Plants that bag cement, lime and feed still stack many pallets by hand. Lifting a 50 kg bag every few seconds wears people out, and the stacks lean. They need a bag palletizing robot: an arm on its own stand, with a hand that takes bags from a roller conveyor and lays them on pallets around it. Line builders order it from our catalogue. Some will fit heavier hands of their own, so the arm must carry more than our bag hand needs.

Bags weigh up to 50 kg and are up to 330 mm wide and 100 to 170 mm thick. They lie lengthways on 80 mm rollers at 130 mm pitch, with 200 mm free below the roller tops. The air is full of cement dust. The robot works two shifts and is greased without dismantling. A bag must stay level, and must not fall if power or air fails. Fence and control cabinet are separate.

We machine, grind, weld, fold, paint and assemble in house. We buy from foundries, forges, moulders, extruders, gear makers and drive suppliers.

| Target | Value |
|---|---|
| Yearly volume | 200 |
| Load at the flange, hand included | 185 kg |
| Tool flange | ISO 9409-1-160-11-M12 |
| Reach, turning axis to flange axis | at least 2,800 mm, for layers from 600 to 2,000 mm above the floor |
| Turn | at least ±160° |
| Rate | 600 bags an hour |
| Repeatability | ±2 mm |
| Height in any position | at most 4.6 m |
| Floor plate | at most 1,400 mm square |
| Mass, without cabinet | at most 2,800 kg |
| Supply | 400 V three-phase, 3 kW mean; air at 5.5 bar |
| Works cost, without cabinet | at most €45,000 |

---

**What the load asks**

The flange carries 185 × 9.81 = 1,815 N. In daily work it is about half of that: a 50 kg bag and a hand of some 46 kg. A bag every 6 s leaves about 1.7 s for each quarter turn. For emergency stops I take three times the static load on the levelling parts.

**Keeping weight off the elbow**

| Layout | At the brief's limits | Verdict |
|---|---|---|
| Gantry | spans 2 × 2,800 mm, on posts outside the pallets | breaks the 1,400 mm floor plate |
| Arm with its forearm drive at the elbow | motor and reducer, 86 kg, add 86 × 9.81 × 1.16 = 980 N·m to the shoulder | over the shoulder reducer's rating |
| Motor-levelled wrist | a fifth drive holds 1,815 × 0.255 = 463 N·m all day | one more motor, reducer and servo drive to pay for |
| Counterweight behind the shoulder | 4,740 / (9.81 × 0.6) = 805 kg | about 3.1 t in all |
| Both arm drives at the shoulder, rods for the rest | four motors | chosen |

The lower arm measures 1,160 mm and the forearm 1,335. A 645 mm crank and a drive rod turn the forearm. Two levelling rods, exactly as long as the arms beside them, keep the flange level. They carry the moment of the 255 mm wrist offset to the turret, so it costs the arm drives nothing.

**Shoulder height**

The controller keeps the arms at least 34.5° from straight. The two then span 2,383 mm, and reach is 515 + 2,383 + 255 = 3,153 mm. A bag is released with the wrist pivot about 775 mm above its layer. With the shoulder at 1,285 mm, the pedestal alone lifts that pivot to 1,285 + 1,160 + 1,335 × sin 10° = 2,677 mm at most, as the forearm rises only 10° above level. The top layer needs 2,775. A 1,075 mm riser lifts the shoulder to 2,360. Reach is then about 2,940 mm at the lowest layer and 3,115 at the highest. The forearm's tail rises to 4.17 m.

**Torque, axis by axis**

Waist and shoulder share one 5.5 kW servo type, 32 N·m rated and 96 peak. J2 and J3 also share reducer and flange. This serves the cost aim.

| Axis | Needs | Rated / peak |
|---|---|---|
| J1 waist | about 1.1 s to 140°/s, from an estimated 3,400 kg·m² at full load and reach | 3,136 / 7,840 N·m |
| J2 lower arm | holds an estimated 4,740 N·m when level | 4,900 / 12,250 |
| J3 forearm | holds an estimated 3,080 N·m when level | 4,900 / 12,250 |
| J4 flange | spins 185 kg, 1 m square: 31 kg·m² | 450 / 1,350 |

The reducers limit J1 to J3. For J2 the motor offers 32 × 192.75 × 0.8 = 4,930 N·m. Its brake holds 40 × 192.75 = 7,710. The J1 bearing takes 20.6 kN·m, so the controller ramps J2 and J3 for at least 0.7 s at full reach.

J2 has little to spare, and that settles the arm's material. A forearm in iron would weigh some 95 kg more and add 95 × 9.81 × 1.16 = 1,080 N·m. Both arms are therefore hollow aluminium castings. The lower arm's box, 260 × 210 mm with 20 mm walls, sees about 10 MPa at J2's peak. Light links also help the 3 kW limit.

**Rods and pivots**

The drive rod is loaded most at the end of the crank's travel: 12,250 / (0.645 × sin 152°) = 40 kN. Crank, rod and elbow plate are ductile iron. The 35 mm drive pins stand out 36 mm to the middle of their bearings. That gives 40 kN × 36 mm / 4,200 mm³ = 343 MPa, which calls for heat-treated alloy steel.

Play at the elbow grows towards the hand. Elbow, elbow plate, wrist and both drive-rod ends therefore have pairs of taper rollers, shimmed to 0.03 mm of preload. The levelling rods have sealed roller bearings. An M20 thread at one end and M20 × 1.5 at the other change a rod's length by 1 mm a turn.

**Cables through the waist**

A motor on the waist axis would force the cables outside, into the dust. The J1 motor stands 137.5 mm off the axis and drives a hollow reducer through 22 and 88 teeth. Ten lines rise through a 52 mm bore. They hang below it in a 1.15 m loop, which twists 180 / 1.15 = 157° a metre. The wrist's lines run inside both arms to a bow behind the wrist. One air line and the signals cross J4 in a rotary feed-through.

**Stopping a runaway arm**

Each main axis ends on single-use crash buffers. J2 and J3 each bring an estimated 2.0 kJ, and 1.2 more in the motor's rotor. A buffer takes 160 kN × 17 mm = 2.7 kJ, and the brake the rest. J1 brings an estimated 9.4 kJ, besides 0.7 in its rotor for the brake, and its longer buffer takes 120 kN × 90 mm = 10.8 kJ.

A fixed J1 stop would fill 2 × 145 + 40 + 56 = 386 mm of a 305 mm radius, or 72°. Only ±144° would remain. A striker therefore pushes a slider along a trough, which allows ±180°.

**Taking the bag from between rollers**

Each jaw has four 16 mm tines at the roller pitch. A 63 mm cylinder on an 88 mm lever gives 1,710 × 0.088 = 150 N·m. Half of bag and pad force, 470 N, needs at most 118, even if it all sits at the tines' tips, 0.25 m from the shaft. Each tine then sees about 85 MPa where it leaves its bar, or 85 × (3 × 245 + 220) / 470 = 173 with the bag at three times its weight. Soft 304 yields near 205. Tines of 12.7 mm would make the hand about 2 kg lighter, but they would see 85 × (16 / 12.7)³ = 170 MPa before any shock. A hard stop with the bag on the tips might then bend them, and a bent tine can drop the bag. A 32 mm cylinder presses a pad on the bag with 440 N. Detented valves, and check valves in the jaw cylinders' ports, hold the bag when power or air fails.

**Making 200 a year**

Sand patterns pay at this number; dies for castings this large don't. Most castings get 1.5° of draft, blended corners, and pads or holes for clamping.

| Pieces | Material | Process |
|---|---|---|
| Riser | steel S235 | laser-cut, welded, seats milled |
| Pedestal, shoulder flanges | cast iron | sand cast, milled |
| Turret | ductile iron | sand cast, milled |
| Crank, drive rod, elbow plate | ductile iron | sand cast, bored |
| Arms, wrist body, level bracket, connector box | aluminium A356 | sand cast, machined |
| Pivot pins, bushes, striker, jaw shafts | 42CrMo4 | turned or sawn; all but the striker ground |
| Spacers, sleeves, caps, tool flange | C45 | turned |
| Levelling rods; rod ends, stop dogs, slider | C45 | sawn; milled |
| Waist gears | 16MnCr5 | hobbed, case-hardened |
| Gripper plate, beams, jaw arms | 6061-T6 | laser-cut, drilled |
| Rails and jaw bars; jaw blocks | 6061-T6 | sawn; milled |
| Side guides, top pad | 5052-H32 | laser-cut, folded |
| Tines | stainless 304 | bent rod |
| Encoder caps | PC-ABS | injection moulded |
| Connector panel, battery cover | steel DC01 | laser-cut |
| Gaskets, pad facing | NBR | cut from sheet |

Motors, reducers, bearings, seals, buffers, cylinders, valves and connectors are bought.

**Assembly and service**

The riser is anchored and takes the pedestal, waist reducer and turret. Lower arm and crank go between the cheeks together, then their reducers, flanges and motors. Forearm, elbow plate, drive rod, wrist and levelling rods follow, and then the harness. The gripper is built on the bench. Grease nipples and drain plugs are reached with the arm assembled. An 8 mm gauge pin sets each axis to zero. J4's passes through the tool flange 84 mm from the axis, well inside the rim, into the fixed flange of the feed-through.

**Check against the brief**

| Target | Verdict |
|---|---|
| 200 a year | the processes suit it, but it isn't shown: machine and assembly hours have to be added up |
| 185 kg | static hold not shown: J2 has 3% to spare by estimate, which heavy castings could use up. Its moment has to be reworked from weighed castings, the arms lightened if it passes 4,900 N·m, and the hold tested; full speed at full reach is not available |
| Tool flange | met for screws (eleven M12 on 160 mm), pilot (100), dowel (12) and rim, which is 200 mm across; a hand that centres on the rim would not fit a wider one |
| Reach 2,800 mm | met, 2,940 at the worst layer |
| Turn ±160° | met, ±180° |
| 600 bags an hour | to be tested, once J1's mean torque over the 6 s cycle is worked out against its rated 3,136 N·m |
| ±2 mm | to be tested |
| Height 4.6 m | met, 4.17 |
| Floor plate 1,400 mm | met, 1,250 |
| 2,800 kg | estimated at 2,290, perhaps 2,500 with heavy castings; to be weighed |
| 400 V; 3 kW mean | voltage met; power to be worked out for all axes together, then measured: swings at full reach alone may take 2.5 kW |
| Air at 5.5 bar | met: a jaw needs at most 118 N·m, and its cylinder's rated force gives 1,450 × 0.088 = 128 |
| Bag size | met: 370 mm between the guides, 45 to 195 thick |
| Bag level, held on failure | provided for by rods, brakes, valves and 16 mm tines; to be tested |
| Dust, greasing | seals and nipples provided; reducer and bearing life in two shifts to be calculated, then tested |
| €45,000 | not costed, which must be done before release; shared drives, rod levelling and sand castings serve it |

Weak spots that stay open:
- The opening tines swing 120 mm below the bag's underside, so the bag drops at least that far. The buyer must say whether bags and stacks bear this; if not, the jaws need shorter tines or another way to open.
- A crash may bring single corners of the turret a little over 200 MPa, by estimate. It is then checked for cracks, and the reducers are inspected. These stresses need a proper calculation, and larger corner radii if they reach yield. Grey iron breaks without bending first, and the turret holds up the whole arm, so it is cast in ductile iron, which yields near 250 MPa but costs more.
- A J3 crash, 160 kN × 0.215 m = 34 kN·m, can load the drive pins with up to 34 / (0.645 × sin 152°) = 112 kN, beyond their yield. They are checked too, and changed if bent. They don't break: at the steel's tensile strength of 900 MPa that takes 900 × 35³ / 6 = 6.4 kN·m, and the crash brings 112 kN × 36 mm = 4.0. To stay straight they must be thicker, or J3's buffers softer and longer.

design.py (build123d, millimetres) builds the pieces and their assembly, and ends with product, the parts list, where each made piece names the folder of its shop programs. Its other words: bodies: what moves as one, the first standing still; joins: how the copies of a body hold; joints: a tree, each at 0 in the pose drawn; stops: copies that meet at the end of a range; loops: pins that close a linkage; couples: gears, screws, belts and cables; followers: pushed along until they touch; cables: drawn only; order: each copy with the way it comes from, and how far; show: about six seconds of the product at work; stands: false if it is held, hung or bolted down; mounted: what a wall, door or bench holds; pushed: stays until it is moved on; carries: the load of its use; yearly: how many are made in a year; spec: the ratings, loads, sizes and flows of such a product; drives: what moves each axis; tools: tool points with their payload; unit: two parts of one bought reducer or screw; tolerances: datums, sizes and fits that matter, by piece. Part 1 of 5:

FILE: design.py
"""Four-axis bag palletizing robot, 185 kg, on its pedestal and riser, with a fork gripper."""

import math
from collections import defaultdict
from functools import cache
from types import SimpleNamespace as Sizes

from build123d import *


def polar(radius, angle, about=(0, 0)):
    return (about[0] + radius * math.cos(math.radians(angle)), about[1] + radius * math.sin(math.radians(angle)))


def bolt_circle(d, count, start=0, about=(0, 0)):
    return [polar(d / 2, start + 360 * k / count, about) for k in range(count)]


def corners(x, y):
    return [(x, y), (-x, y), (-x, -y), (x, -y)]


# ---------------------------------------------------------------- Linkage
RISER_H = 1075
WAIST_H = 880  # pedestal foot to the face that carries the turret
SHOULDER_X, SHOULDER_H = 515, 405  # J2 and J3, from that face
LOWER_ARM, LOWER_ANGLE = 1160, 75.5
FOREARM, FORE_ANGLE = 1335, -52.5
CRANK, CRANK_ANGLE = 645, 134  # each rod is exactly as long as the arm beside it, so the wrist stays level
REAR_LEVER, REAR_ANGLE = 570, 154  # raised, so that the rear rod clears the J3 motor to the end of J2's buffer
FRONT_LEVER, FRONT_ANGLE = 425, 28.5
WRIST_X, TOOL_DROP = 255, 234  # wrist pivot to J4, and down to the tool face
TAIL_PIN = polar(CRANK, CRANK_ANGLE - FORE_ANGLE)
REAR_PIN, FRONT_PIN = polar(REAR_LEVER, REAR_ANGLE), polar(FRONT_LEVER, FRONT_ANGLE)
J1_LIMIT, J2_LIMITS, J3_LIMITS = 180, (-44, 100), (-126, 10)  # J2 from upright, J3 from level
SPREAD, SPREAD_LIMITS = CRANK_ANGLE - LOWER_ANGLE, (31, 152)  # from lower arm to crank

# Lanes across the arm, as distances behind its middle plane. A link's own +Z points to the front.
LINK_GAP = 5
DRIVE_LANE, CRANK_LANE, FRONT_LANE, REAR_LANE = 20, 120, 158, 285

# ---------------------------------------------------------------- Common
DRAFT, BLEND, LEAD_IN, POCKET_R = 1.5, 4, 1, 8.5
EDGE_BREAK, EDGE_ROUND = 0.5, 2  # on the cut and the cast edges that a hand meets
PRESS, CLOSE, SLIP, WIDE_SLIP = 0.06, 0.02, 0.04, 0.12  # on the diameter, all on the shaft; the last for milled spigots and caps
H7, PILOT_H7 = 0.02, -0.015  # a seat and the bought pilot in it: motor and reducer run 0.035 apart at most
H9 = 0.1  # the seats of the carriers and of the J1 reducer, which centre no input gear
N7, K5, G6 = -0.03, 0.015, 0.02  # the middle of these ISO 286 fits, at the sizes of the bearings
FINE_PITCH = 1.5
PITCH = {3: 0.5, 4: 0.7, 5: 0.8, 6: 1, 8: 1.25, 10: 1.5, 12: 1.75, 16: 2, 20: 2.5}
CORE = {3: 2.5, 4: 3.3, 5: 4.2, 6: 5, 8: 6.8, 10: 8.5, 12: 10.2, 16: 14, 20: 17.5}
CLEAR = {3: 3.4, 4: 4.5, 5: 5.5, 6: 6.6, 8: 9, 10: 11, 12: 13.5, 16: 17.5, 20: 22}
HEAD = {3: 5.5, 4: 7, 5: 8.5, 6: 10, 8: 13, 10: 16, 12: 18, 16: 24, 20: 30}
HEX_KEY = {3: 2.5, 4: 3, 5: 4, 6: 5, 8: 6, 10: 8, 12: 10, 16: 14, 20: 17}
COUNTERSINK = 2.24  # ISO 10642, times d
DOWEL_D, DOWEL_L = 10, 20
# A pilot centres each carrier and flange. Its dowel only clocks it: the head is a diamond, which lets its hole lie 0.15 nearer the axis or further out
DOWEL = Sizes(d=9.94, high=DOWEL_L // 2, tip=7, nose=3, land=2, across=7.5, shank=DOWEL_D, shank_l=DOWEL_L // 2)
PIN_GRIP, IRON_GRIP = 0.03, 0.02  # a hole that alone keeps a pin in is reamed this much under; less in the turret's iron
CLAMP_D = 6.6  # holes by which a casting is screwed to the machine's table
ZERO_D = 8  # a gauge pin through two such holes sets an axis to zero: J1 and J4 as drawn, the lower arm upright, the forearm level

# ---------------------------------------------------------------- Pivots
# d, outer, wide: one bearing. cup: its outer ring's width. cage: the bore that its cage needs. between: the gap between the two cups of a pair.
# stack: all of these along the pin. land: spacer or sleeve. neck, neck_l: the eye's shoulder. nut: KMK, with a locking screw. bush: in a fork's cheeks.
LEVEL_EYE = Sizes(d=30, outer=55, wide=34, cup=34, cage=50, stack=34, land=38, neck=50, neck_l=4, width=44, nut=(45, 9), pitch=1.5, cap=83, cap_t=10, screws=bolt_circle(68, 4, 45),
                  lever=45, head=78, head_screws=bolt_circle(56, 2))
DRIVE_EYE = Sizes(d=35, outer=62, wide=18, cup=14, cage=59, between=6, stack=42, land=44, neck=56, neck_l=10, width=60, nut=(52, 9), pitch=1.5, cap=90, cap_t=8, screws=bolt_circle(76, 4, 45),
                  lever=60, head=62, head_screws=bolt_circle(48, 2))
PLATE_EYE = Sizes(d=60, outer=95, wide=23, cup=17.5, cage=91, between=8, stack=54, land=72, neck=88, neck_l=12, width=74, nut=(80, 14), pitch=2, cap=130, cap_t=13, screws=bolt_circle(113, 6))
ELBOW_FORK = Sizes(d=60, outer=95, wide=23, cup=17.5, between=66, land=72, neck=86, nut=(80, 14), pitch=2, head=110, screws=bolt_circle(96, 6), seat=93, sleeve_to=120, nut_at=174, bush=(80, 25))
WRIST_FORK = Sizes(d=40, outer=68, wide=19, cup=14.5, between=74, land=50, neck=60, nut=(58, 11), pitch=1.5, head=82, screws=bolt_circle(68, 4, 45), seat=118, sleeve_to=120, nut_at=120, bush=(56, 50))
SEAL_W, CAP_FLOOR, PIN_HEAD_T, PIN_END = 8, 3.8, 8, 2.5
CAP_GAP = 0.3  # under a cap's rim, so that its screws clamp the outer rings
BUSH_OVER = 0.05  # a bush's bore is ground this much over; pressing it in takes 0.04 back, which leaves the pin 0.03 of play
# Each pair of taper rollers is seated dry and the gap between its cones gauged. A shim is picked so that ring and shim fall short of that gap by the preload.
PRELOAD, SHIM = 0.03, Sizes(t=0.5, thinnest=0.3, thickest=1.4, step=0.02)
CONE_RING_OVER = (6, 0.2)  # outside and bore of a cone ring and its shim, over the pin
RELIEF_W, GREASE_GROOVE, GREASE_WAY = 4, 3, 2.5
ROD_NIPPLES, PLATE_NIPPLE, ELBOW_NIPPLE, NOSE_NIPPLE = (120, 60), -90, 218, -45  # round their pivots

# ---------------------------------------------------------------- Motors and reducers, insides
BIG_MOTOR = Sizes(flange=180, flange_t=18, body=174, corner=40, length=240, pilot=114.3, screw=12, screws=bolt_circle(200, 4, 45), shaft=35, shaft_l=70,
                  key=(10, 8, 40), draw=12, sockets=(40, 23), rotor=96, cap_rim=24, cap_top=124, cap_h=52, cap_screws=bolt_circle(142, 4))
SMALL_MOTOR = Sizes(flange=130, flange_t=12, body=126, corner=28, length=140, pilot=110, screw=8, screws=bolt_circle(145, 4, 45), shaft=22, shaft_l=50,
                    key=(6, 6, 28), draw=6, sockets=(23, 23), rotor=68, cap_rim=14, cap_top=82, cap_h=32, cap_screws=bolt_circle(104, 4))
PILOT_H, CAP_WALL, HUB_GAP = 4, 2.5, 10
WAIST_GEAR = Sizes(flange=460, body=400, carrier=360, high=125, flange_at=55, flange_t=35, screws=bolt_circle(430, 16), sleeve=120, bore=66, spigot=76, race=20, races=(-117, -46))
ARM_GEAR = Sizes(flange=376, body=328, pilot=310, carrier=280, high=132, flange_t=38, screws=bolt_circle(345, 20, 15), bolts=bolt_circle(220, 12), dowel=polar(110, 15), race=20, races=(-104, -30))
WRIST_GEAR = Sizes(flange=222, body=186, carrier=140, high=54, flange_t=22, pilot_h=30, screws=bolt_circle(204, 12, 15), bolts=bolt_circle(80, 12, 60)[1:], dowel=polar(40, 60), bore=44, race=12, races=(-36, 4))
SPIGOT_H = 8
CORD, GROOVE_W, GROOVE_H = 3, 4, 2.4  # O-rings, squeezed by a fifth
MOTOR_RING, CASE_RING, CARRIER_RING, WAIST_RING, WRIST_RING, BOLT_RING = 120, 315, 260, 355, 181, 20
MODULE, PINION_TEETH, WHEEL_TEETH, BACKLASH = 2.5, 22, 88, 0.1
MOTOR_ANGLE = 217
WAIST_MOTOR_AT = polar(MODULE * (PINION_TEETH + WHEEL_TEETH) / 2, MOTOR_ANGLE)
WAIST_BOLTS = bolt_circle(300, 12, MOTOR_ANGLE)[1:]  # the pinion takes the twelfth place
WAIST_DOWEL = polar(150, MOTOR_ANGLE - 165)
WHEEL_W, WHEEL_Z, WHEEL_SCREWS = 25, 4, bolt_circle(100, 6)
PINION = Sizes(z=2, teeth_w=30, neck=47, collar=62, collar_at=51, seat_at=55, hub=55, sink=20, sink_l=58)
PINION_BEARING = Sizes(d=55, outer=80, wide=13)
CIRCLIP = Sizes(groove=52, groove_w=2.15, t=2, outer=62)  # DIN 471, 55 x 2
TUBE_D, TUBE_BORE, TUBE_TOP = 60, 52, 52
# Grease enters each reducer on the motor's side and goes down the crank bores into the room of the discs and main bearings. The drain opens only into that room, or beyond it.
# room, z: where the discs run. cranks, crank: the crank bores' circle and size. drain: its angle, between two bolts.
WAIST_DISCS = Sizes(room=256, z=(-92, -52), cranks=200, crank=30, drain=MOTOR_ANGLE + 75)
ARM_DISCS = Sizes(room=190, z=(-82, -52), cranks=130, crank=30, drain=-45)
WRIST_DISCS = Sizes(room=112, z=(-21, 1), cranks=84, crank=16, drain=0)
GREASE_IN, GREASE_OUT = polar(128, 30), polar(118, ARM_DISCS.drain)  # in the shoulder flange, and in the carrier's output face
WAIST_GREASE, WAIST_DRAIN = (polar(105, WAIST_DISCS.drain + turn) for turn in (180, 0))
WRIST_GREASE, WRIST_DRAIN = (polar(82, WRIST_DISCS.drain + turn) for turn in (180, 0))
ARM_DRAIN = Sizes(way=12, plug=18, plug_l=8, thread_l=14, rib=40)  # through lower arm and crank

# ---------------------------------------------------------------- Riser and pedestal
RISER = Sizes(top=1050, base=1250, body=710, plate=19.05, wall=9.53, gusset_top=125, gusset_foot=345, opening=560, seat=2, anchor_hole=26)
ANCHORS = corners(560, 380) + corners(380, 560)
RISER_CLAMPS = corners(300, 150)
PEDESTAL = Sizes(foot=465, foot_h=55, foot_w=110, half=320, wall=55, waist=305, flare=395, knee=335, deck=(770, 670), deck_h=710, deck_t=42,
                 window=(380, 250), windows=(208, 508), cross=250, cross_t=25, cross_h=390, drum=544, drum_bore=490, drum_h=860, toe=52, toe_gap=14)
FOOT_Y = PEDESTAL.half - PEDESTAL.foot_w / 2
PEDESTAL_BOLTS, FOOT_PINS = corners(432, FOOT_Y - 27) + corners(432, FOOT_Y + 27), corners(360, FOOT_Y - 27)[::2]
# One round and one diamond pin lead the pedestal onto the riser, and let its holes lie 0.25 nearer or further apart
FOOT_PIN = Sizes(hole=16, d=15.9, high=24, tip=10, nose=11, land=4, across=13, shank=12, shank_l=16)
FOOT_SEATS, FOOT_SEAT = [(0, FOOT_Y + 3), (0, -FOOT_Y - 3)], (2 * PEDESTAL.foot + 20, PEDESTAL.foot_w + 26)
REDUCER_SEAT = WAIST_H - WAIST_GEAR.high + WAIST_GEAR.flange_at

# ---------------------------------------------------------------- Turret and shoulder
TURRET = Sizes(disc=690, under=10, rim=22, crown=58, near=205, far=235, near_in=120, far_in=175, ring=592, bore=480, cavity=256, cavity_h=35, pad=(200, 204), pad_h=230, pad_t=38,
               column=85, flare=14, slot=(64, 12), lane=146, well=72, chamber=156, rest=75)
TURRET_SIDE = [(20, 25, 15), (280, 225, 200), (SHOULDER_X, SHOULDER_H, 290), (178, 420, -42), (20, 183, 15)]
SADDLE = [(30, 30, 15), (315, 50, 15), (342, 172, 10), (SHOULDER_X, SHOULDER_H, -278), (234, 310, 14), (30, 140, 15)]
COLUMN_WEB = (-90, 40), (-175, -125), (TURRET.rim, TURRET.pad_h - TURRET.pad_t - 2)  # from the J1 motor's column to the near cheek
TURRET_CLAMPS = [polar(290, angle) for angle in (60, 120, 180, 255, 300)]
SADDLE_ROOM = [(60, 62, 15), (280, 62, 15), (295, 150, 15), (215, 235, 15), (60, 125, 15)]
# The saddle is a closed box from cheek to cheek: its rooms and cable ways leave a wall beside and under the crank's lane
LANE_SIDE, LANE_WALL = DRIVE_LANE + DRIVE_EYE.width, 25
LOW_ROOM = Sizes(plan=((55, 285), (0, TURRET.far_in)), floor=55, roof=TURRET.lane - LANE_WALL)  # under the lane
TUNNEL = Sizes(inlet=((-10, 120), (-40, 45)), outlet=((250, 420), (-40, 72)), floor=60, roof=164, corner=15)
ARM_PLUG = Sizes(at=(365, 20, TUNNEL.floor), size=(80, 56, 24), screws=[(22, -35), (22, 35)])
FLANGE_D, FLANGE_T = 600, 30
FLANGE_PCD = 544
FLANGE_SCREWS = bolt_circle(FLANGE_PCD, 10, 5)
FAR_CLOCK = -72  # the J3 drive is turned by two flange screws, so that a flat of its motor faces the rear rod
# A dowel clocks each flange, and so its zero hole, to the turret
FLANGE_DOWEL_ANGLE, FLANGE_DOWEL_DEEP = -13, 9.4  # the dowel bottoms in the turret's hole, and the end of the flange's keeps it there
FLANGE_DOWEL, FAR_DOWEL = (polar(FLANGE_PCD / 2, angle) for angle in (FLANGE_DOWEL_ANGLE, 180 - FLANGE_DOWEL_ANGLE - FAR_CLOCK))
CLIP_ANGLE, CLIP_R, CLIP_ARM, CLIP_H = -49, 245, 24, 15.5
CLIP_AT = polar(CLIP_ARM, CLIP_ANGLE - 90, polar(CLIP_R, CLIP_ANGLE))
BRACKET_SIDE = [(*REAR_PIN, 58), (-560, 0, 30), (-505, -58, 30), (-262, -70, 18), (-272, 36, 18), (-395, 94, -40)]
BRACKET_CLAMPS = [(-520, -40), (-530, 120), (-340, -55)]
BRACKET_SCREWS = [(-x, y) for x, y in FLANGE_SCREWS[:1] + FLANGE_SCREWS[:-3:-1]]

# ---------------------------------------------------------------- End stops and zero holes
OVERRUN, ELBOW_OVERRUN, WAIST_OVERRUN = 0.5, 1, 2  # degrees from the controller's limit to the buffer
# A buffer's steel tube bears a motor's peak torque unharmed. In a crash it folds at a steady force (kN), and is then changed. The links stay clear over its whole stroke.
# At 140 degrees a second with 185 kg, J2 brings 1.6 kJ and 0.4 from gravity, of the 2.7 that its buffer takes; J1 brings 9.4 kJ, of 10.8. The rest and the brakes stop the rotors.
BUFFER = Sizes(d=48, base=4, tube=40, nose=42, nose_t=5, stud=10, stud_l=16, high=40, stroke=17, force=160)
WAIST_BUFFER = Sizes(high=145, stroke=90, force=120)
# Lower arm and crank each carry a dog with two buffers, which swings round the reducer between two lugs of the turret. Two dowels take the blow. half and lug are angles.
DOG = Sizes(r=215, wide=48, high=52, half=27, pad=2, grip=37, lug=32, on_arm=180, on_crank=210, dowel=20, dowel_l=80)
DOG_HOLE, DOG_POSITION = DOG.dowel + 0.03, 0.02  # the dowels are tight in the dog and slide into the link; each pair of holes is reamed in one set-up, to this position
DOG_SCREWS, DOG_DOWELS = ([polar(DOG.r, angle) for angle in angles] for angles in ((-8, 0, 8), (-16, 16)))
# Two buffers in the lower arm's fork stop J2 against J3: they meet a pad in each hollow of the forearm, at (radius, angle) from the elbow, as it folds and as it opens.
ELBOW_STOP = Sizes(pads=[(172, 41), (215, CRANK_ANGLE - FORE_ANGLE)], pad=72, seat=56, backing=36, ramp=240, bridge=(-88, -151))
# J1 makes a whole turn, so the striker under the turret first pushes a slider by its horn to the end of a trough. The striker's end holds the slider's tail down.
SLIDER = Sizes(r=305, angle=54, bar=52, long=100, horn=40, horn_h=29, ledge=(8, 18), play=0.4, top=838, wall=35, keeper=(200, 38.1, 9.525))
STRIKER = Sizes(d=56, seat=10, over=1, edge=8, stud=20, stud_l=21, tapped=23.5, spanner=6, spanner_at=bolt_circle(28, 2))
SLIDER_TRAVEL = (STRIKER.d + SLIDER.horn) / 2 + polar(SLIDER.r, WAIST_OVERRUN)[1]
TROUGH = (SLIDER.long + 2 * (WAIST_BUFFER.high + SLIDER_TRAVEL), SLIDER.bar + SLIDER.ledge[0] + SLIDER.play)
TROUGH_TURN, TROUGH_Y, TROUGH_FLOOR = Rot(0, 0, SLIDER.angle - 90), SLIDER.r + SLIDER.ledge[0] / 2, SLIDER.top - SLIDER.bar
SILL_Y, SILL_H = TROUGH_Y + TROUGH[1] / 2, TROUGH_FLOOR + SLIDER.ledge[1] + SLIDER.play  # the outer wall is low, so that the buffers come out over it
TROUGH_STEPS = [(SILL_Y + SLIDER.wall / 2, SILL_H), (TROUGH_Y, TROUGH_FLOOR)]
KEEPER_Y, KEEPER_SCREWS = SILL_Y + 12, [(x, 6) for x in (-75, 0, 75)]
STRIKER_AT, STRIKER_FACE = polar(-SLIDER.r, SLIDER.angle), STRIKER.seat - TURRET.under
WAIST_ZERO, WRIST_ZERO, FLANGE_ZERO = polar(260, 100), polar(84, -75), -25
ARM_ZERO, CRANK_ZERO = polar(DOG.r, FLANGE_ZERO - 90), polar(DOG.r, 180 - FLANGE_ZERO - FAR_CLOCK - CRANK_ANGLE + FORE_ANGLE)

# ---------------------------------------------------------------- Arms. An outline runs round circles (x, y, radius); a negative radius is a hollow.
LOWER = Sizes(half=105, wall=20, drum=536, drum_half=115, drum_bore=470, pocket=350, web=46, fork_at=990, gap=68, window=(130, 56), windows=(570, 780), slot=(-50, 10), slot_arc=(118, 276))
LOWER_SIDE = [(120, -120, 50), (880, 330, 500), (LOWER_ARM, 0, 110), (1010, -35, 150), (880, 240, -150), (120, 40, 50)]
FORE = Sizes(half=65, wall=16, nose=68, tube=124, slot=48, solid_to=-590, hatch=(110, 56), hatches=[(330, 196, -15), (1040, 0, -13)], hatch_screws=[(-68, 0), (68, 0)])
FORE_SIDE = [(-648, -92, 64), (-210, -70, -55), (0, 0, 95), (200, 48, -100), (1180, 420, 500), (FOREARM, 0, FORE.nose), (1156, 320, -296), (44, -89, 420)]
TAIL_RECESS = [(*TAIL_PIN, 64), (-800, -110, 60), (-700, -300, 60), (-425, -225, 62)]
DATUM_D, FORE_DATUM_H, LOWER_DATUMS, FORE_DATUMS = 40, 2, [(900, -40)], [(-400, 60), (150, 250), (900, 35)]  # pads on which the arms lie to be bored
LOWER_CLAMPS, FORE_CLAMPS = ([(x + DATUM_D, y) for x, y in pads] for pads in (LOWER_DATUMS, FORE_DATUMS))
DRUM_CLAMPS = [polar(DOG.r, angle) for angle in (-90, -30, 30, 90, 135, -135)]
CRANK_SIZES = Sizes(hub=596, t=50, web=38, cup=400, root=170, tip=110, bend=(400, 540), groove=(400, 556, 32))
CRANK_CLAMPS, POST_CLAMPS, CHEEK_CLAMPS = [polar(239, angle) for angle in (0, 60, 120, 170, 250, 300)], [(240, 50), (340, 130)], [(-62, 0), (85, -52)]
PLATE_CLAMPS = [polar(110, REAR_ANGLE), polar(505, REAR_ANGLE), polar(290, FRONT_ANGLE)]
ROD_BOW, ROD_KNEE, ROD_HALF, ROD_BAND = 92, 265, 55, 640
ROD_CLAMPS = [(x, y) for along, y in ((130, 45), (ROD_KNEE + 25, ROD_BOW)) for x in (along, LOWER_ARM - along)]
PLATE_HUB, LEVER_END, LEVER_ROOT = 160, 92, 112
LEVEL_ROD_D, ROD_END_D, ROD_END_L, ROD_END_NECK, STUD_IN, JAM_NUT_T = 34.925, 84, 68, 36, 22, 10
STUD_L, STUD_FREE, TOMMY_D = 70, 23, 8
WRIST = Sizes(pot=270, under=84, motor=11, half=115, gap=68, room=174, ceiling=-20, lip=(228, 22), rim=254)
WRIST_CLIP_AT = (300, 60)
WRIST_SIDE = [(0, 0, 76), (255, -58, 20), (255, 0, 20), (190, 22, 20), (100, 102, -60)]
WRIST_POST = [(170, -55, 20), (335, -55, 20), (*FRONT_PIN, 46), (185, 122, -70), (170, 15, 20)]
TOOL = Sizes(d=200, t=15, long=26, neck=110, pilot=100, screws=bolt_circle(160, 12)[1:], dowel=polar(80, 0), dowel_d=12)  # ISO 9409-1-160-11-M12
SWIVEL_SCREWS = bolt_circle(168, 4, 45)

# ---------------------------------------------------------------- Gripper, from the tool face
PALM = Sizes(x=450, y=680, t=9.53, slots=[(165, 250, 20), (228, 250, 10)])
RAIL_W, RAIL_H = 25.4, 38.1
SIDE_RAIL_SCREWS, END_RAIL_SCREWS = (-315, -160, 160, 315), (-56, 56)
HAND_SCREWS, KEY_WAY = TOOL.screws[1:4] + TOOL.screws[7:10], 28  # the six that a key reaches between the cylinders, through the top pad
BEAM = Sizes(x=136, t=12.7, half=292, h=115, screws=(-262, -100, 100, 262), end_screws=(62, 100), windows=(-120, 0, 120), window=(95, 62))
CROSS = Sizes(x=380, t=12.7)
JAW = Sizes(y=270, z=-190, shaft=20, swing=36, block_x=180, block_t=19.05, block_screws=(62, 100), arm_t=12.7, hub=40, pin=6, bar=(135, -105), bar_l=430, bush=26)
TINE = Sizes(d=16, hole=16.1, pin=4, pin_hole=4.2, pitch=130, count=4, drop=90, foot=245, bend=30, above=14)
GUIDE = Sizes(t=4.76, bend=6, y=245, top=-270, foot=-405, ear=60, screws_at=37, screws=(46, 103))
LEVER = Sizes(x=91, arm=88, lean=40, pin=10)
LUG = Sizes(pin=(-90, -122), screws=(-84, -124))
RAM = Sizes(bore=63, rod=20, stroke=70, drawn=20, port=13.157, port_pitch=1.337)  # drawn: how far it is out; ports G1/4
PRESSER = Sizes(body=(48, 112, 190), bore=32, rod=16, stroke=150, plate=12, screws=corners(14, 32), pad=(230, 210), pad_t=3.04, facing=8, rubber=(214, 210, 8))
VALVE_SCREWS, SWITCH_AT = [(172, -60), (172, 60)], (100, -268)

# ---------------------------------------------------------------- Connector box
BOX = Sizes(x=370, wide=330, high=150, deep=225, corner=28, wall=6, rim=14, rim_t=18, hang=3, ear_t=12, t=3.04, grommet=178, hatch=(118, 98))
BOX_EARS = [(y, 50 + z) for y, z in corners(178, 20)]
BOX_SCREWS, EARTH_AT = [(BOX.x - z, y) for y, z in BOX_EARS], (170, 220)
GASKET_T, GASKET_GAP = 2, 1.6
BOARD = Sizes(x=110, y=90, t=1.6, holes=corners(50, 40), post=10, encoders=[(x, -36) for x in (-33, -11, 11, 33)], trunk=(-44, 2), holder=[(10, 27), (10, -3)])

# ---------------------------------------------------------------- Harness: each cable's diameter and its place in the cable tube, and in the forearm's outlet
LANES = {"J1 power": (14, (-15, -10)), "J1 encoder": (8, (-20, 3)), "J2 power": (14, (-1, -18)), "J2 encoder": (8, (-5, -3)), "J3 power": (14, (2, 18)), "J3 encoder": (8, (-11, 13)),
         "J4 power": (10, (13, -14)), "J4 encoder": (8, (5, -4)), "signals": (7, (20, -3)), "air": (8, (17, 9))}
OUTLETS = {"J4 power": (6, -6), "J4 encoder": (-6, -6), "signals": (6, 6), "air": (-6, 6)}
BUNDLE = {"J4 power": -16.5, "J4 encoder": -5.5, "signals": 5.5, "air": 16.5}  # side by side in the arms
EARTH_LANE = (5, (15, 20))
PLUG_CLOCK = {"J1": -45, "J2": 180, "J3": 180, "J4": 0}
CABLE_CLAMP = Sizes(size=(24, 32, 52), screws=[(0, -10), (0, 10)], in_arm=(440, 20))
LOOP_Z = 190  # above the pedestal's foot
WRIST_BOW = (90, 150)  # below the forearm, and behind its middle plane
OUTLET_D, PANEL_GROMMET_D, INSERT_L = 46, 60, 25


# ================================================================ Features
UP = (Align.CENTER, Align.CENTER, Align.MIN)
DOWN = (Align.CENTER, Align.CENTER, Align.MAX)


def top(z):
    """A face that looks up, at height z."""
    return Plane.XY.offset(z)


def outline(circles, inset=0):
    """The face inside a band laid anticlockwise round circles (x, y, radius)."""
    circles = [(x, y, r - inset) for x, y, r in circles]
    pairs = list(zip(circles, circles[1:] + circles[:1]))
    normals = [math.degrees(math.atan2(b[1] - a[1], b[0] - a[0]) - math.acos((a[2] - b[2]) / math.dist(a[:2], b[:2]))) for a, b in pairs]
    edges = []
    for k, (a, b) in enumerate(pairs):
        start, end = normals[k - 1], normals[k]
        turn = (end - start) % 360 if a[2] > 0 else -((start - end) % 360)
        edges.append(Edge.make_three_point_arc(*(polar(a[2], start + turn * f, a) for f in (0, 0.5, 1))))
        edges.append(Edge.make_line(polar(a[2], end, a), polar(b[2], end, b)))
    face = Face(Wire(edges))
    return face if face.normal_at().Z > 0 else -face


def slab(circles, z0, z1, edge=0, parting=None, inset=0):
    """A cast body from z0 up to z1, drafted away from its parting, with rounded rims."""
    parting = (z0 + z1) / 2 if parting is None else parting
    with BuildPart() as body:
        for z in sorted({z0, z1} - {parting}):
            with BuildPart() as half:
                extrude(Pos(0, 0, parting) * outline(circles, inset), z - parting)
                draft(half.faces().filter_by(Plane.XY, reverse=True), top(parting), math.copysign(DRAFT, z - parting))
        if edge:
            levels = body.edges().group_by(Axis.Z)
            fillet(levels[0] + levels[-1], edge)
    return body.part


def chamfered(profile):
    """The corners (r, z) of a half section given as (diameter, z) or (diameter, z, chamfer)."""
    points, out = [Vector(p[0] / 2, p[1]) for p in profile], []
    for k, (corner, given) in enumerate(zip(points, profile)):
        sides = (points[k - 1], points[(k + 1) % len(points)])
        out += [corner + (side - corner).normalized() * given[2] for side in sides] if len(given) > 2 else [corner]
    return [(p.X, p.Y) for p in out]


def half_section(profile):
    return Face(Wire.make_polygon([(r, 0, z) for r, z in chamfered(profile)]))


def turned(profile, at=Location(), mode=Mode.ADD):
    """Revolves a half section about the Z axis of at."""
    revolve(at * half_section(profile), Axis.Z.located(at), mode=mode)


def tube(outer, inner, z0, z1, at=Location(), mode=Mode.ADD):
    turned([(inner, z0), (outer, z0), (outer, z1), (inner, z1)], at, mode)


def holes(spots, d, z0, z1, plane=Plane.XY):
    """Round holes at spots, from z0 to z1 along the plane's normal."""
    with Locations(plane), Locations(*[(x, y, min(z0, z1)) for x, y in spots]):
        Cylinder(d / 2, abs(z1 - z0), align=UP, mode=Mode.SUBTRACT)


def tapped(spots, d, z0, z1, plane=Plane.XY, fine=False, beyond=3):
    """Blind threads from the face at z0 to z1, drilled some pitches beyond."""
    pitch, core = (FINE_PITCH, d - FINE_PITCH) if fine else (PITCH[d], CORE[d])
    holes(spots, d, z0, z1, plane)
    holes(spots, core, z1, z1 + math.copysign(beyond * pitch, z1 - z0), plane)


def dowel_hole(spot, z0, z1, d=DOWEL_D, at=Location()):
    turned([(0, z0), (d, z0), (d, z1), (0, z1 + math.copysign(0.3 * d, z1 - z0))], at * Pos(*spot), Mode.SUBTRACT)


def radial(centre, angle, radius):
    """A frame at a radius from the point centre, its Z outward."""
    return Pos(*centre) * Rot(0, 0, angle) * Rot(0, 90, 0) * Pos(0, 0, radius)


def grease_hole(at, deep):
    """An M6 thread for a nipple that stands on at, and the way on to the bearings."""
    turned([(0, 0.5), (6, 0.5), (6, -8), (CORE[6], -8), (CORE[6], -deep), (0, -deep)], at, Mode.SUBTRACT)


def countersunk(spots, d, z0, z1, plane=Plane.XY):
    """Clearance holes from z0 to z1, countersunk at z0."""
    cone = z0 + math.copysign((COUNTERSINK * d - CLEAR[d]) / 2, z1 - z0)
    for spot in spots:
        turned([(0, z0), (COUNTERSINK * d, z0), (CLEAR[d], cone), (CLEAR[d], z1), (0, z1)], plane.location * Pos(*spot), Mode.SUBTRACT)


def seat(d, z0, z1, at=Location()):
    """A bored seat from its mouth at z0, with a lead-in, to z1."""
    way = math.copysign(LEAD_IN, z1 - z0)
    turned([(0, z0), (d + 2 * LEAD_IN, z0), (d, z0 + way), (d, z1), (0, z1)], at, Mode.SUBTRACT)


def break_rim(d, z, way, at=Location()):
    """Chamfers a faced boss of diameter d, whose face at z looks toward way."""
    turned([(d - 2 * EDGE_BREAK, z), (d + 2 * EDGE_BREAK, z), (d + 2 * EDGE_BREAK, z - 2 * way * EDGE_BREAK)], at, Mode.SUBTRACT)


def outer_rims(body, *levels):
    """The outlines of the flat faces at these heights."""
    return [edge for z in levels for face in body.faces().filter_by(Plane.XY).filter_by_position(Axis.Z, z - 0.01, z + 0.01) for edge in face.outer_wire().edges()]


def block(x, y, z, mode=Mode.ADD):
    """A box between the limits x, y and z."""
    with Locations(tuple(sum(span) / 2 for span in (x, y, z))):
        Box(*(abs(b - a) for a, b in (x, y, z)), mode=mode)


def rounded_box(x, y, z, radius):
    with BuildPart() as body:
        block(x, y, z)
        fillet(body.edges(), radius)
    return body.part


def eye_bore(eye, spot, z0, way):
    """A bearing eye whose shoulder is at z0 and whose cap lies toward way."""
    mouth = z0 + way * eye.width
    holes([spot], eye.neck, z0, mouth)
    holes([spot], eye.cage, z0 + way * eye.neck_l, mouth)
    seat(eye.outer + N7, mouth, z0 + way * (eye.neck_l + eye.wide - eye.cup), Pos(*spot))
    tapped(eye.screws, 5, mouth, mouth - way * 13, Plane(Pos(*spot)))


def pin_seat(eye, spot, z0, z1):
    """A lever's bore for the pin of an eye, whose head is screwed to the face at z0."""
    seat(eye.d, z0, z1, Pos(*spot))
    tapped(eye.head_screws, 5, z0, z0 + math.copysign(14, z1 - z0), Plane(Pos(*spot)))


def octagon(across, corner):
    with BuildSketch() as sketch:
        Rectangle(across, across)
        chamfer(sketch.vertices(), corner)
        fillet(sketch.vertices(), across / 12)
    return sketch.sketch


def sector(inner, outer, half):
    """Part of a ring, half degrees to each side of +X."""
    with BuildSketch() as sketch:
        Circle(outer)
        Circle(inner, mode=Mode.SUBTRACT)
        Polygon((0, 0), polar(2 * outer, -half), polar(2 * outer, half), align=None, mode=Mode.INTERSECT)
    return sketch.sketch


def pocket(spots, size, z0, z1, plane=Plane.XY):
    """Milled rectangles, from z0 to z1 along the plane's normal."""
    with BuildSketch(plane.offset(z0)) as sketch, Locations(*spots):
        RectangleRounded(*size, POCKET_R)
    extrude(sketch.sketch, z1 - z0, mode=Mode.SUBTRACT)


def dog_pad(at, stock):
    """The raised seat of a stop dog, on the XY plane of at."""
    extrude(at * sector(DOG.r - DOG.wide / 2 - 3, DOG.r + DOG.wide / 2 + 3, DOG.half + 1), DOG.pad + stock, taper=2 * DRAFT)


def buffer_hole(at):
    tapped([(0, 0)], BUFFER.stud, 0, -BUFFER.stud_l - 3, Plane(at))


def datum_pads(spots, z0, z1):
    for spot in spots:
        turned([(0, z0), (DATUM_D, z0), (DATUM_D - abs(z1 - z0) / 2, z1), (0, z1)], Pos(*spot))


def gear_outline(teeth):
    """Involute teeth of 20 degrees, the first on +X."""
    pitch_r = MODULE * teeth / 2
    base, root, tip = pitch_r * math.cos(math.radians(20)), pitch_r - 1.25 * MODULE, pitch_r + MODULE
    involute = lambda r: math.tan(a := math.acos(min(base / r, 1))) - a
    half = lambda r: math.degrees((math.pi * MODULE / 2 - BACKLASH) / 2 / pitch_r + involute(pitch_r) - involute(r))
    foot, edges = max(base, root), []
    for k in range(teeth):
        at, step = 360 * k / teeth, 360 / teeth
        for side in (-1, 1):
            edges.append(Edge.make_three_point_arc(*(polar(r, at + side * half(r)) for r in (foot, pitch_r, tip))))
            if foot > root:
                edges.append(Edge.make_line(*(polar(r, at + side * half(foot)) for r in (root, foot))))
        edges.append(Edge.make_three_point_arc(*(polar(tip, at + side * half(tip)) for side in (-1, 0, 1))))
        edges.append(Edge.make_three_point_arc(*(polar(root, a) for a in (at + half(foot), at + step / 2, at + step - half(foot)))))
    return Face(Wire(edges))


# ================================================================ Riser, welded
RISER_WALL_H = RISER_H + RISER.seat - 2 * RISER.plate
GUSSET_CLAMPS = [(-25, RISER_WALL_H / 2 + y) for y in (-450, 0, 450)]  # inside the walls


def make_riser_base():
    with BuildPart() as plate:
        with BuildSketch():
            RectangleRounded(RISER.base, RISER.base, 10)
            RectangleRounded(RISER.opening, RISER.opening, 60, mode=Mode.SUBTRACT)
        extrude(amount=RISER.plate)
        chamfer(plate.edges().filter_by(Plane.XY), EDGE_BREAK)
        holes(ANCHORS, RISER.anchor_hole, 0, RISER.plate)
        holes(RISER_CLAMPS, CLAMP_D, 0, RISER.plate)
    return plate.part


def make_riser_top():
    with BuildPart() as plate:
        with BuildSketch():
            RectangleRounded(RISER.top, RISER.top, 10)
        extrude(amount=RISER.plate)
        chamfer(outer_rims(plate, 0, RISER.plate), EDGE_BREAK)
        holes(PEDESTAL_BOLTS, CLEAR[20], 0, RISER.plate)
        pocket(FOOT_SEATS, FOOT_SEAT, RISER.plate, RISER.plate - RISER.seat)  # milled flat after welding
        holes(FOOT_PINS, FOOT_PIN.shank - PIN_GRIP, 0, RISER.plate)
        holes(RISER_CLAMPS, CLAMP_D, 0, RISER.plate)
    return plate.part


def make_riser_wall():
    with BuildPart() as wall:
        with BuildSketch():
            Rectangle(RISER.body - (2 + math.sqrt(2)) * RISER.wall, RISER_WALL_H, align=(Align.CENTER, Align.MIN))
        extrude(amount=RISER.wall)
    return wall.part


def make_riser_gusset():
    with BuildPart() as gusset:
        with BuildSketch():
            Polygon((-35, 0), (RISER.gusset_foot, 0), (RISER.gusset_top, RISER_WALL_H), (-35, RISER_WALL_H), align=None)
        extrude(amount=RISER.wall)
        chamfer(gusset.edges().filter_by(Plane.XY).group_by(Axis.X)[-1], EDGE_BREAK)
        holes(GUSSET_CLAMPS, CLAMP_D, 0, RISER.wall)
    return gusset.part


# ================================================================ Castings. stock is what the foundry leaves on machined faces.
def pedestal_casting(stock=0):
    s = PEDESTAL
    under = s.deck_h - s.deck_t
    with BuildPart() as side:
        with BuildSketch(Plane.XZ.offset(s.half - s.wall)) as wall:
            Polygon((0, 20), (s.flare + 12, 20), (s.waist, s.knee), (s.waist, under + 20), (0, under + 20), align=None)
            mirror(about=Plane.YZ)
            fillet([v for v in wall.vertices() if abs(v.Y - s.knee) < 1], 80)
            with Locations(*[(0, z) for z in s.windows]):
                SlotOverall(*s.window, mode=Mode.SUBTRACT)
        extrude(amount=s.wall - 1)
        fillet(side.edges().group_by(Axis.Y)[0] + side.edges().group_by(Axis.Y)[-1], 6)
        with BuildSketch(top(-stock)), Locations((0, s.foot_w / 2 - s.half - 3)):
            RectangleRounded(2 * s.foot, s.foot_w + 6, 10)
        extrude(amount=s.foot_h + stock)
        fillet(side.edges(Select.NEW), BLEND)
        fillet(outer_rims(side, s.foot_h), EDGE_ROUND)
        with BuildSketch(top(-stock)), Locations((-s.foot, -FOOT_Y), (s.foot, -FOOT_Y)):
            SlotOverall(2 * s.toe, s.toe_gap)
        extrude(amount=s.foot_h + stock, mode=Mode.SUBTRACT)
    with BuildPart() as casting:
        add(side.part)
        mirror(about=Plane.XZ)
        for way in (-1, 1):
            add(rounded_box((way * s.cross, way * (s.cross - s.cross_t)), (20 - s.half, s.half - 20), (8, s.cross_h), 6))
        with BuildPart() as deck:
            with BuildSketch(top(under)):
                RectangleRounded(*s.deck, 40)
            extrude(amount=s.deck_t)
            fillet(deck.edges().filter_by(Plane.XY), 8)
        fillet(casting.edges(Select.NEW), 6)
        tube(s.drum, 0, s.deck_h, s.drum_h)
        fillet([e for e in casting.edges().filter_by(GeomType.CIRCLE) if abs(e.radius - s.drum / 2) < 1], 6)
        cored, walls = [size - 2 * stock for size in TROUGH], [(x, TROUGH_Y + y, SLIDER.wall) for x, y in corners(TROUGH[0] / 2, TROUGH[1] / 2)]
        walls.insert(3, (0, s.drum_bore / 3, SLIDER.wall))  # runs the inner wall into the drum
        add(TROUGH_TURN * slab(walls, TROUGH_FLOOR - SLIDER.wall, SLIDER.top, BLEND))
        fillet(casting.edges(Select.NEW), BLEND)
        for y, floor in TROUGH_STEPS:
            pocket([(0, y)], cored, SLIDER.top, floor + stock, Plane(TROUGH_TURN))
        ledge = WAIST_GEAR.body
        turned([(0, under), (s.drum_bore - 10, under), (s.drum_bore - 10, REDUCER_SEAT - 70), (ledge + 10, REDUCER_SEAT - 40), (ledge + 10, REDUCER_SEAT - 15),
                (ledge - 2 * stock, REDUCER_SEAT - 15), (ledge - 2 * stock, REDUCER_SEAT + stock), (WAIST_GEAR.flange, REDUCER_SEAT + stock), (WAIST_GEAR.flange, REDUCER_SEAT - 4),
                (s.drum_bore, REDUCER_SEAT - 4), (s.drum_bore + 4, s.drum_h), (0, s.drum_h)], mode=Mode.SUBTRACT)
    return casting.part


def make_pedestal():
    under = PEDESTAL.deck_h - PEDESTAL.deck_t
    with BuildPart() as pedestal:
        add(pedestal_casting())
        seat(WAIST_GEAR.body + H9, REDUCER_SEAT, REDUCER_SEAT - 15)
        tapped(WAIST_GEAR.screws, 12, REDUCER_SEAT, REDUCER_SEAT - 24)
        holes(WAIST_GEAR.screws[1::2], CLAMP_D, under, REDUCER_SEAT)
        holes(PEDESTAL_BOLTS, CLEAR[20], 0, PEDESTAL.foot_h)
        tapped([*BOX_SCREWS, EARTH_AT], 6, under, under + 15)
        for spot in FOOT_PINS:
            seat(FOOT_PIN.hole, 0, PEDESTAL.foot_h, Pos(*spot))
        tapped(KEEPER_SCREWS, 10, SILL_H, SILL_H - 20, Plane(TROUGH_TURN * Pos(0, KEEPER_Y)))
        dowel_hole(WAIST_ZERO, PEDESTAL.drum_h, PEDESTAL.drum_h - 14, ZERO_D)
    return pedestal.part


CHEEK = Plane((SHOULDER_X, 0, SHOULDER_H), x_dir=(1, 0, 0), z_dir=(0, -1, 0))
MOTOR_PAD_AT = (WAIST_MOTOR_AT[0] - 9, WAIST_MOTOR_AT[1] - 11)
PINION_SEAT = PINION.z + PINION.seat_at


def stop_lug(angle, way, z0, z1):
    """The lug in a cheek's ring that ends the swing toward way of a dog whose middle may reach angle."""
    with BuildPart() as lug:
        tube(TURRET.bore + 30, ARM_GEAR.flange + 10, z0, z1)
        with BuildSketch(top(z0)), Locations((0, way * BUFFER.high)):
            add(sector(1, TURRET.bore, DOG.lug / 2), rotation=way * DOG.lug / 2)
        extrude(amount=z1 - z0, mode=Mode.INTERSECT)
    return CHEEK.location * Rot(0, 0, angle + way * (OVERRUN + DOG.half)) * lug.part


def turret_casting(stock=0):
    s, side, motor = TURRET, Plane.XZ.location, Pos(*WAIST_MOTOR_AT)
    with BuildPart() as casting:
        with BuildSketch(Plane.XZ) as disc:
            Polygon((0, -s.under), (s.disc / 2, -s.under), (s.disc / 2, s.rim), (s.disc / 2 - 75, s.crown - 12), (150, s.crown), (0, s.crown), align=None)
            fillet(disc.vertices().group_by(Axis.X)[-1], 12)
            fillet([v for v in disc.vertices() if abs(v.Y - s.crown + 12) < 0.1], 150)
        revolve(axis=Axis.Z)
        add(side * slab(TURRET_SIDE, s.near_in + 3, s.near - 4, 10))
        fillet(casting.edges(Select.NEW), BLEND)
        add(side * slab(TURRET_SIDE, 6 - s.far, -s.far_in - 3, 10))
        fillet(casting.edges(Select.NEW), BLEND)
        add(side * slab(SADDLE, -s.far_in - 20, s.near_in + 20, parting=0))
        add(rounded_box((-50, 400), (LANE_SIDE, s.far_in + 1), (s.lane, 400), 10), mode=Mode.SUBTRACT)  # the crank's lane
        for inner, outer in ((s.near_in, s.near), (-s.far_in, -s.far)):
            way = math.copysign(1, outer)
            face, land = outer + way * stock, outer - way * (SPIGOT_H + 4)
            turned([(0, inner), (s.ring, inner, 3), (s.ring, face), (0, face)], CHEEK.location)
            add(rounded_box((SHOULDER_X - s.rest, SHOULDER_X + s.rest), (-inner - 6 * way, 6 * way - outer), (SHOULDER_H + s.bore / 2 + 20, SHOULDER_H + s.ring / 2 + 1), EDGE_ROUND))  # rests on the table
            turned([(0, inner), (s.bore + 14, inner), (s.bore + 10, land), (s.bore - 2 * stock, land), (s.bore - 2 * stock, face), (0, face)], CHEEK.location, Mode.SUBTRACT)
        for way, arm, fore in zip((-1, 1), J2_LIMITS[::-1], J3_LIMITS):
            add(stop_lug(90 - arm + DOG.on_arm, way, s.near_in, s.near_in + DOG.high))
            add(stop_lug(fore + CRANK_ANGLE - FORE_ANGLE + DOG.on_crank, way, 15 - s.far, -s.far_in))
        with BuildSketch(top(s.rim)), Locations(MOTOR_PAD_AT):
            RectangleRounded(s.pad[0] - 6, s.pad[1] - 6, s.column)
        extrude(amount=s.pad_h - s.pad_t - s.rim)
        with BuildSketch(top(s.crown - 12)), Locations(MOTOR_PAD_AT):
            RectangleRounded(s.pad[0] - 6 + 2 * s.flare, s.pad[1] - 6 + 2 * s.flare, s.column + s.flare)
        extrude(amount=2 * s.flare, taper=30)
        add(rounded_box(*COLUMN_WEB, 8))
        with BuildPart() as pad:
            with BuildSketch(top(s.pad_h - s.pad_t)), Locations(MOTOR_PAD_AT):
                RectangleRounded(*s.pad, 15)
            extrude(amount=s.pad_t + stock)
            fillet(outer_rims(pad, s.pad_h - s.pad_t), EDGE_ROUND)
        with BuildSketch(Plane.XZ.offset(s.pad[1] / 2 - MOTOR_PAD_AT[1])), Locations((MOTOR_PAD_AT[0] + 30, s.pad_h - s.pad_t - s.slot[1])):
            SlotOverall(*s.slot)
        extrude(amount=-22, mode=Mode.SUBTRACT)
        add(rounded_box(*TUNNEL.inlet, (TUNNEL.floor, TUNNEL.roof), TUNNEL.corner), mode=Mode.SUBTRACT)
        add(rounded_box(*TUNNEL.outlet, (TUNNEL.floor, LOW_ROOM.roof), TUNNEL.corner), mode=Mode.SUBTRACT)
        add(side * slab(SADDLE_ROOM, LANE_WALL - LANE_SIDE, s.near_in + 40, 8), mode=Mode.SUBTRACT)
        add(rounded_box(*LOW_ROOM.plan, (LOW_ROOM.floor, LOW_ROOM.roof), TUNNEL.corner), mode=Mode.SUBTRACT)
        x, y, z = ARM_PLUG.at
        add(rounded_box((x - 65, x + 45), (y - 48, y + 48), (z - 20, z), BLEND))  # carries the arm's connector
        with BuildSketch(Plane.XZ.rotated((0, 0, MOTOR_ANGLE - 45))), Locations((236, -s.under)):
            RectangleRounded(72, 64, 10)
        revolve(axis=Axis.Z, revolution_arc=90, mode=Mode.SUBTRACT)
        tube(2 * STRIKER.d, 0, -s.under, s.rim + 2, Pos(*polar(STRIKER.d / 2 + 4, SLIDER.angle, STRIKER_AT)))  # backs the striker's seat
        turned([(0, -s.under), (WAIST_GEAR.carrier - 2 * stock, -s.under), (WAIST_GEAR.carrier - 2 * stock, -stock), (s.cavity, -stock), (s.cavity, s.cavity_h, 3), (0, s.cavity_h)],
               mode=Mode.SUBTRACT)
        turned([(0, -stock), (s.well + 11, -stock), (s.well + 11, PINION_SEAT - 2), (s.well, PINION_SEAT - 2), (s.well, PINION_SEAT + 11), (s.well + 16, PINION_SEAT + 19),
                (s.chamber, PINION_SEAT + 19, 6), (s.chamber, s.pad_h - 25, 15), (BIG_MOTOR.pilot - 10, s.pad_h - 25), (BIG_MOTOR.pilot - 10, s.pad_h + stock), (0, s.pad_h + stock)], motor, Mode.SUBTRACT)
    return casting.part


def make_turret():
    s, motor = TURRET, Pos(*WAIST_MOTOR_AT)
    with BuildPart() as turret:
        add(turret_casting())
        chamfer(outer_rims(turret, s.pad_h), EDGE_BREAK)
        seat(WAIST_GEAR.carrier + H9, -s.under, 0)
        tapped(WAIST_BOLTS, 16, 0, 29)
        dowel_hole(WAIST_DOWEL, 0, 14)
        holes(TURRET_CLAMPS, CLAMP_D, -s.under, s.crown)
        holes([WAIST_GREASE], 6, s.cavity_h, s.crown)
        holes([STRIKER_AT], STRIKER.d, -s.under, STRIKER_FACE)
        tapped([STRIKER_AT], STRIKER.stud, STRIKER_FACE, STRIKER_FACE + STRIKER.tapped, fine=True, beyond=2)
        holes([WAIST_ZERO], ZERO_D, -s.under, s.crown)
        tapped(ARM_PLUG.screws, 5, 0, -12, Plane(Pos(*ARM_PLUG.at)))
        seat(TUBE_D, s.cavity_h, TUBE_TOP)
        holes([(0, 0)], TUBE_BORE, TUBE_TOP, s.crown + 2)
        holes([WAIST_MOTOR_AT], PINION_BEARING.outer + G6, PINION_SEAT - 2, PINION_SEAT + 16)  # the bearing floats, and lifts out with the motor
        seat(BIG_MOTOR.pilot + H7, s.pad_h, s.pad_h - SPIGOT_H, motor)
        tapped(BIG_MOTOR.screws, 12, s.pad_h, s.pad_h - 26, Plane(motor))
        for face, way, dowel in ((s.near, -1, FLANGE_DOWEL), (-s.far, 1, FAR_DOWEL)):
            seat(s.bore, face, face + way * SPIGOT_H, CHEEK.location)
            tapped([(-way * x, y) for x, y in FLANGE_SCREWS], 16, face, face + way * 32, CHEEK)
            dowel_hole(dowel, face, face + way * FLANGE_DOWEL_DEEP, DOWEL_D - IRON_GRIP, CHEEK.location)
    return turret.part


def shoulder_flange_casting(stock=0):
    with BuildPart() as casting:
        bore, recess, spigot = BIG_MOTOR.pilot + H7 - 2 * stock, ARM_GEAR.pilot + H7 - 2 * stock, TURRET.bore - WIDE_SLIP + 2 * stock
        turned([(bore, -stock), (recess, -stock), (recess, -SPIGOT_H - stock, LEAD_IN), (spigot, -SPIGOT_H - stock, LEAD_IN), (spigot, -stock),
                (FLANGE_D + 2 * stock, -stock), (FLANGE_D + 2 * stock, FLANGE_T + stock, 3), (bore, FLANGE_T + stock, LEAD_IN)])
    return casting.part

def make_shoulder_flange():
    with BuildPart() as flange:
        add(shoulder_flange_casting())
        break_rim(FLANGE_D, 0, -1)
        holes(FLANGE_SCREWS + ARM_GEAR.screws, CLEAR[16], -SPIGOT_H, FLANGE_T)
        holes(FLANGE_SCREWS, HEAD[16] + 2, FLANGE_T - 12, FLANGE_T)
        holes([GREASE_IN], 6, 0, FLANGE_T)
        tapped(BIG_MOTOR.screws, 12, FLANGE_T, FLANGE_T - 20, beyond=2)  # blind: there is grease behind
        tapped([CLIP_AT], 5, FLANGE_T, FLANGE_T - 12)
        holes([polar(DOG.r, FLANGE_ZERO)], ZERO_D, -SPIGOT_H, FLANGE_T)
        dowel_hole(FLANGE_DOWEL, 0, FLANGE_DOWEL_DEEP)
    return flange.part


ARM_FACE = TURRET.near - SPIGOT_H - ARM_GEAR.high  # where the J2 carrier meets the lower arm
CRANK_FACE = TURRET.far - SPIGOT_H - ARM_GEAR.high
ARM_DOG, CRANK_DOG = Pos(0, 0, LOWER.drum_half) * Rot(0, 0, DOG.on_arm), Pos(0, 0, -CRANK_LANE - CRANK_SIZES.t) * Rot(0, 0, DOG.on_crank) * Rot(180, 0, 0)
# The drains of J2 and J3. A hole in the lower arm's drum passes the key and the drain pipe to the crank's
CRANK_WEB = (0, 0, CRANK_SIZES.web / 2 - CRANK_FACE)
LOWER_PORT = radial((0, 0, ARM_FACE - LOWER.web / 2), ARM_DISCS.drain, LOWER.drum / 2)
CRANK_PORT = radial(CRANK_WEB, 180 - ARM_DISCS.drain, CRANK_SIZES.cup / 2 + 1)
PORT_HOLE, PORT_HOLE_D = radial(CRANK_WEB, 180 - ARM_DISCS.drain + SPREAD, LOWER.drum / 2), 25
# The forearm's pads, each facing its buffer, and the buffers' seats in the lower arm's fork
FORE_PADS = [Rot(0, 0, angle) * Pos(radius, 0) * Rot(90 * end, 0, 0) for end, (radius, angle) in zip((-1, 1), ELBOW_STOP.pads)]
ELBOW_ENDS = [limit + end * ELBOW_OVERRUN - SPREAD for end, limit in zip((-1, 1), SPREAD_LIMITS)]
FORK_SEATS = [Pos(LOWER_ARM, 0) * Rot(0, 0, FORE_ANGLE - LOWER_ANGLE + turn) * pad * Pos(0, 0, -BUFFER.high) for turn, pad in zip(ELBOW_ENDS, FORE_PADS)]


def stop_block(at, long, half, z0, z1):
    """Metal behind a buffer's seat or pad, or room before it, half wide to each side of the arm's middle."""
    return at * rounded_box((-long / 2, long / 2), (-half, half), (z0, z1), BLEND)


def fork_bridge():
    """It joins the cheeks, and carries the buffer that stops the folding."""
    ends = [(FORK_SEATS[0] * Pos(way * (ELBOW_STOP.seat / 2 - BLEND), 0, -BLEND)).position for way in (1, -1)]
    with BuildPart() as bridge:
        extrude(outline([(end.X, end.Y, BLEND) for end in ends] + [(LOWER.fork_at - LOWER.wall / 2, y, BLEND) for y in ELBOW_STOP.bridge]), LOWER.gap + 2 * BLEND, both=True)
    return bridge.part


def lower_arm_skin(stock=0):
    s = LOWER
    with BuildPart() as skin:
        add(slab(LOWER_SIDE, -s.half, s.half, 14))
        with BuildSketch(Plane.XZ) as drum:
            Polygon((0, -s.drum_half), (s.drum / 2 - 3, -s.drum_half), (s.drum / 2, 0), (s.drum / 2 - 3, s.drum_half), (0, s.drum_half), align=None)
            fillet(drum.vertices().group_by(Axis.X)[1], 5)
        revolve(axis=Axis.Z)
        fillet(skin.edges(Select.NEW), BLEND)
        dog_pad(ARM_DOG, stock)
        add(fork_bridge())
        datum_pads(LOWER_DATUMS, -s.half, -s.drum_half - stock)
        tube(s.drum - 20, 0, -s.drum_half - stock, -s.half)  # the drum's rim is faced level with the pad
    return skin.part


def lower_arm_room():
    """The hollow of beam and drum, with the fork, the two windows and the cable slot."""
    s = LOWER
    with BuildPart() as room:
        add(slab(LOWER_SIDE, s.wall - s.half, s.half - s.wall, 10, inset=s.wall))
        split(bisect_by=Plane.YZ.offset(s.fork_at - s.wall), keep=Keep.BOTTOM)
        tube(s.pocket + 2 * s.wall, 0, ARM_FACE - s.web, s.half, mode=Mode.SUBTRACT)
        add(stop_block(FORK_SEATS[1], ELBOW_STOP.ramp, s.half, -ELBOW_STOP.backing, 0), mode=Mode.SUBTRACT)
        add(rounded_box((s.fork_at, LOWER_ARM + 170), (-220, 170), (-s.gap, s.gap), 12))
        add(rounded_box((s.fork_at - 60, s.fork_at + 40), (-100, 10), (-40, 40), 15))
        add(fork_bridge(), mode=Mode.SUBTRACT)
        add(stop_block(FORK_SEATS[1], 2 * ELBOW_STOP.pad, s.gap, 0, 2 * BUFFER.high))
        with BuildSketch(Plane.XZ.offset(-40)), Locations(*[(x, 0) for x in s.windows]):
            Ellipse(s.window[0] / 2, s.window[1] / 2)
        extrude(amount=-100)
        turned([(0, -s.drum_half - 40), (s.drum_bore + 4, -s.drum_half - 40), (s.drum_bore - 6, s.half - s.wall - 2, 8), (s.pocket + 2 * s.wall + 4, s.half - s.wall - 2, 8),
                (s.pocket + 2 * s.wall + 2, ARM_FACE - s.web), (0, ARM_FACE - s.web)])
        rib = rounded_box((s.pocket / 2, s.drum / 2), (-ARM_DRAIN.rib / 2, ARM_DRAIN.rib / 2), (ARM_FACE - s.web + 3, s.half), 8)
        add(Rot(0, 0, ARM_DISCS.drain) * rib, mode=Mode.SUBTRACT)  # carries the drain
        with BuildSketch(Plane.XZ.rotated((0, 0, s.slot_arc[0]))), Locations((s.drum / 2 - 10, sum(s.slot) / 2)):
            RectangleRounded(100, s.slot[1] - s.slot[0], 8)
        revolve(axis=Axis.Z, revolution_arc=s.slot_arc[1] - s.slot_arc[0])
    return room.part


def carrier_pocket(face, mouth, stock):
    """The recess in which a shoulder reducer's carrier is centred."""
    way, pilot = math.copysign(1, mouth - face), ARM_GEAR.carrier - 2 * stock
    return [(0, face + way * stock), (pilot, face + way * stock), (pilot, face + way * SPIGOT_H), (LOWER.pocket, face + way * SPIGOT_H, 5), (LOWER.pocket + 4, mouth), (0, mouth)]


def drain_way(port, outlet, face):
    """From the carrier's outlet into the web behind it, and along that to a plug at port."""
    s, (x, y, z) = ARM_DRAIN, port.position
    holes([outlet], s.way, face, z)
    for d, deep in ((s.plug, s.thread_l), (s.plug - FINE_PITCH, math.dist(outlet, (x, y)) + s.way / 2 + 1)):
        holes([(0, 0)], d, 0, -deep, Plane(port))


def lower_arm_casting(stock=0):
    with BuildPart() as casting:
        add(lower_arm_skin(stock))
        add(lower_arm_room(), mode=Mode.SUBTRACT)
        turned(carrier_pocket(ARM_FACE, LOWER.drum_half, stock), mode=Mode.SUBTRACT)
    return casting.part


def make_lower_arm():
    s, fork, elbow = LOWER, ELBOW_FORK, Pos(LOWER_ARM, 0)
    with BuildPart() as arm:
        add(lower_arm_casting())
        seat(ARM_GEAR.carrier + H9, ARM_FACE + SPIGOT_H, ARM_FACE)
        tapped(ARM_GEAR.bolts, 16, ARM_FACE, ARM_FACE - 33)  # blind: they lie inside the carrier's O-ring
        dowel_hole(ARM_GEAR.dowel, ARM_FACE, ARM_FACE - 14)
        drain_way(LOWER_PORT, GREASE_OUT, ARM_FACE)
        holes([(0, 0)], PORT_HOLE_D, 0, (s.drum_bore - s.drum) / 2 - 5, Plane(PORT_HOLE))
        seat(fork.head + 2, s.half, fork.seat, elbow)
        seat(fork.bush[0], fork.seat, s.gap, elbow)
        seat(fork.bush[0], -s.half, -s.gap, elbow)
        tapped(fork.screws, 5, fork.seat, fork.seat - 14, Plane(elbow))
        for spots, d in ((DOG_SCREWS, 16), (DOG_DOWELS, DOG_HOLE)):
            holes(spots, d, DOG.pad, s.half - s.wall - 6 - s.drum_half, Plane(ARM_DOG))
        for at in FORK_SEATS:
            buffer_hole(at)
        dowel_hole(ARM_ZERO, s.drum_half, s.drum_half - 14, ZERO_D)
        holes(CABLE_CLAMP.screws, CLEAR[5], -s.half, s.wall - s.half, Plane(Pos(*CABLE_CLAMP.in_arm)))
        holes(DRUM_CLAMPS + LOWER_CLAMPS, CLAMP_D, -s.drum_half, s.drum_half)
    return arm.part


TAIL_FACE = LINK_GAP - DRIVE_LANE
HATCHES = [Pos(x, y) * Rot(0, 0, angle) for x, y, angle in FORE.hatches]
FORE_GREASE = [(radial((x, 0, 0), angle, radius), radius + 1 - fork.neck / 2)
               for fork, x, angle, radius in ((ELBOW_FORK, 0, ELBOW_NIPPLE, FORE.tube / 2), (WRIST_FORK, FOREARM, NOSE_NIPPLE, FORE.nose))]


def forearm_skin(stock=0):
    with BuildPart() as skin:
        add(slab(FORE_SIDE, -FORE.half, FORE.half, 12))
        add(slab(TAIL_RECESS, -FORE.half - 5, TAIL_FACE + 3, parting=-FORE.half - 5), mode=Mode.SUBTRACT)
        chamfer(skin.edges(Select.NEW), LEAD_IN)
        tube(56, 0, TAIL_FACE - stock, TAIL_FACE + 5, Pos(*TAIL_PIN))
        datum_pads(FORE_DATUMS, -FORE.half, -FORE.half - FORE_DATUM_H - stock)
        pad = slab([(x, y + FORE.wall / 2, 6) for x, y in corners(ELBOW_STOP.pad / 2, FORE.wall / 2 - 6)], -ELBOW_STOP.pad / 2, ELBOW_STOP.pad / 2, BLEND)
        for at in FORE_PADS:
            add(at * Rot(90, 0, 0) * pad)
    return skin.part
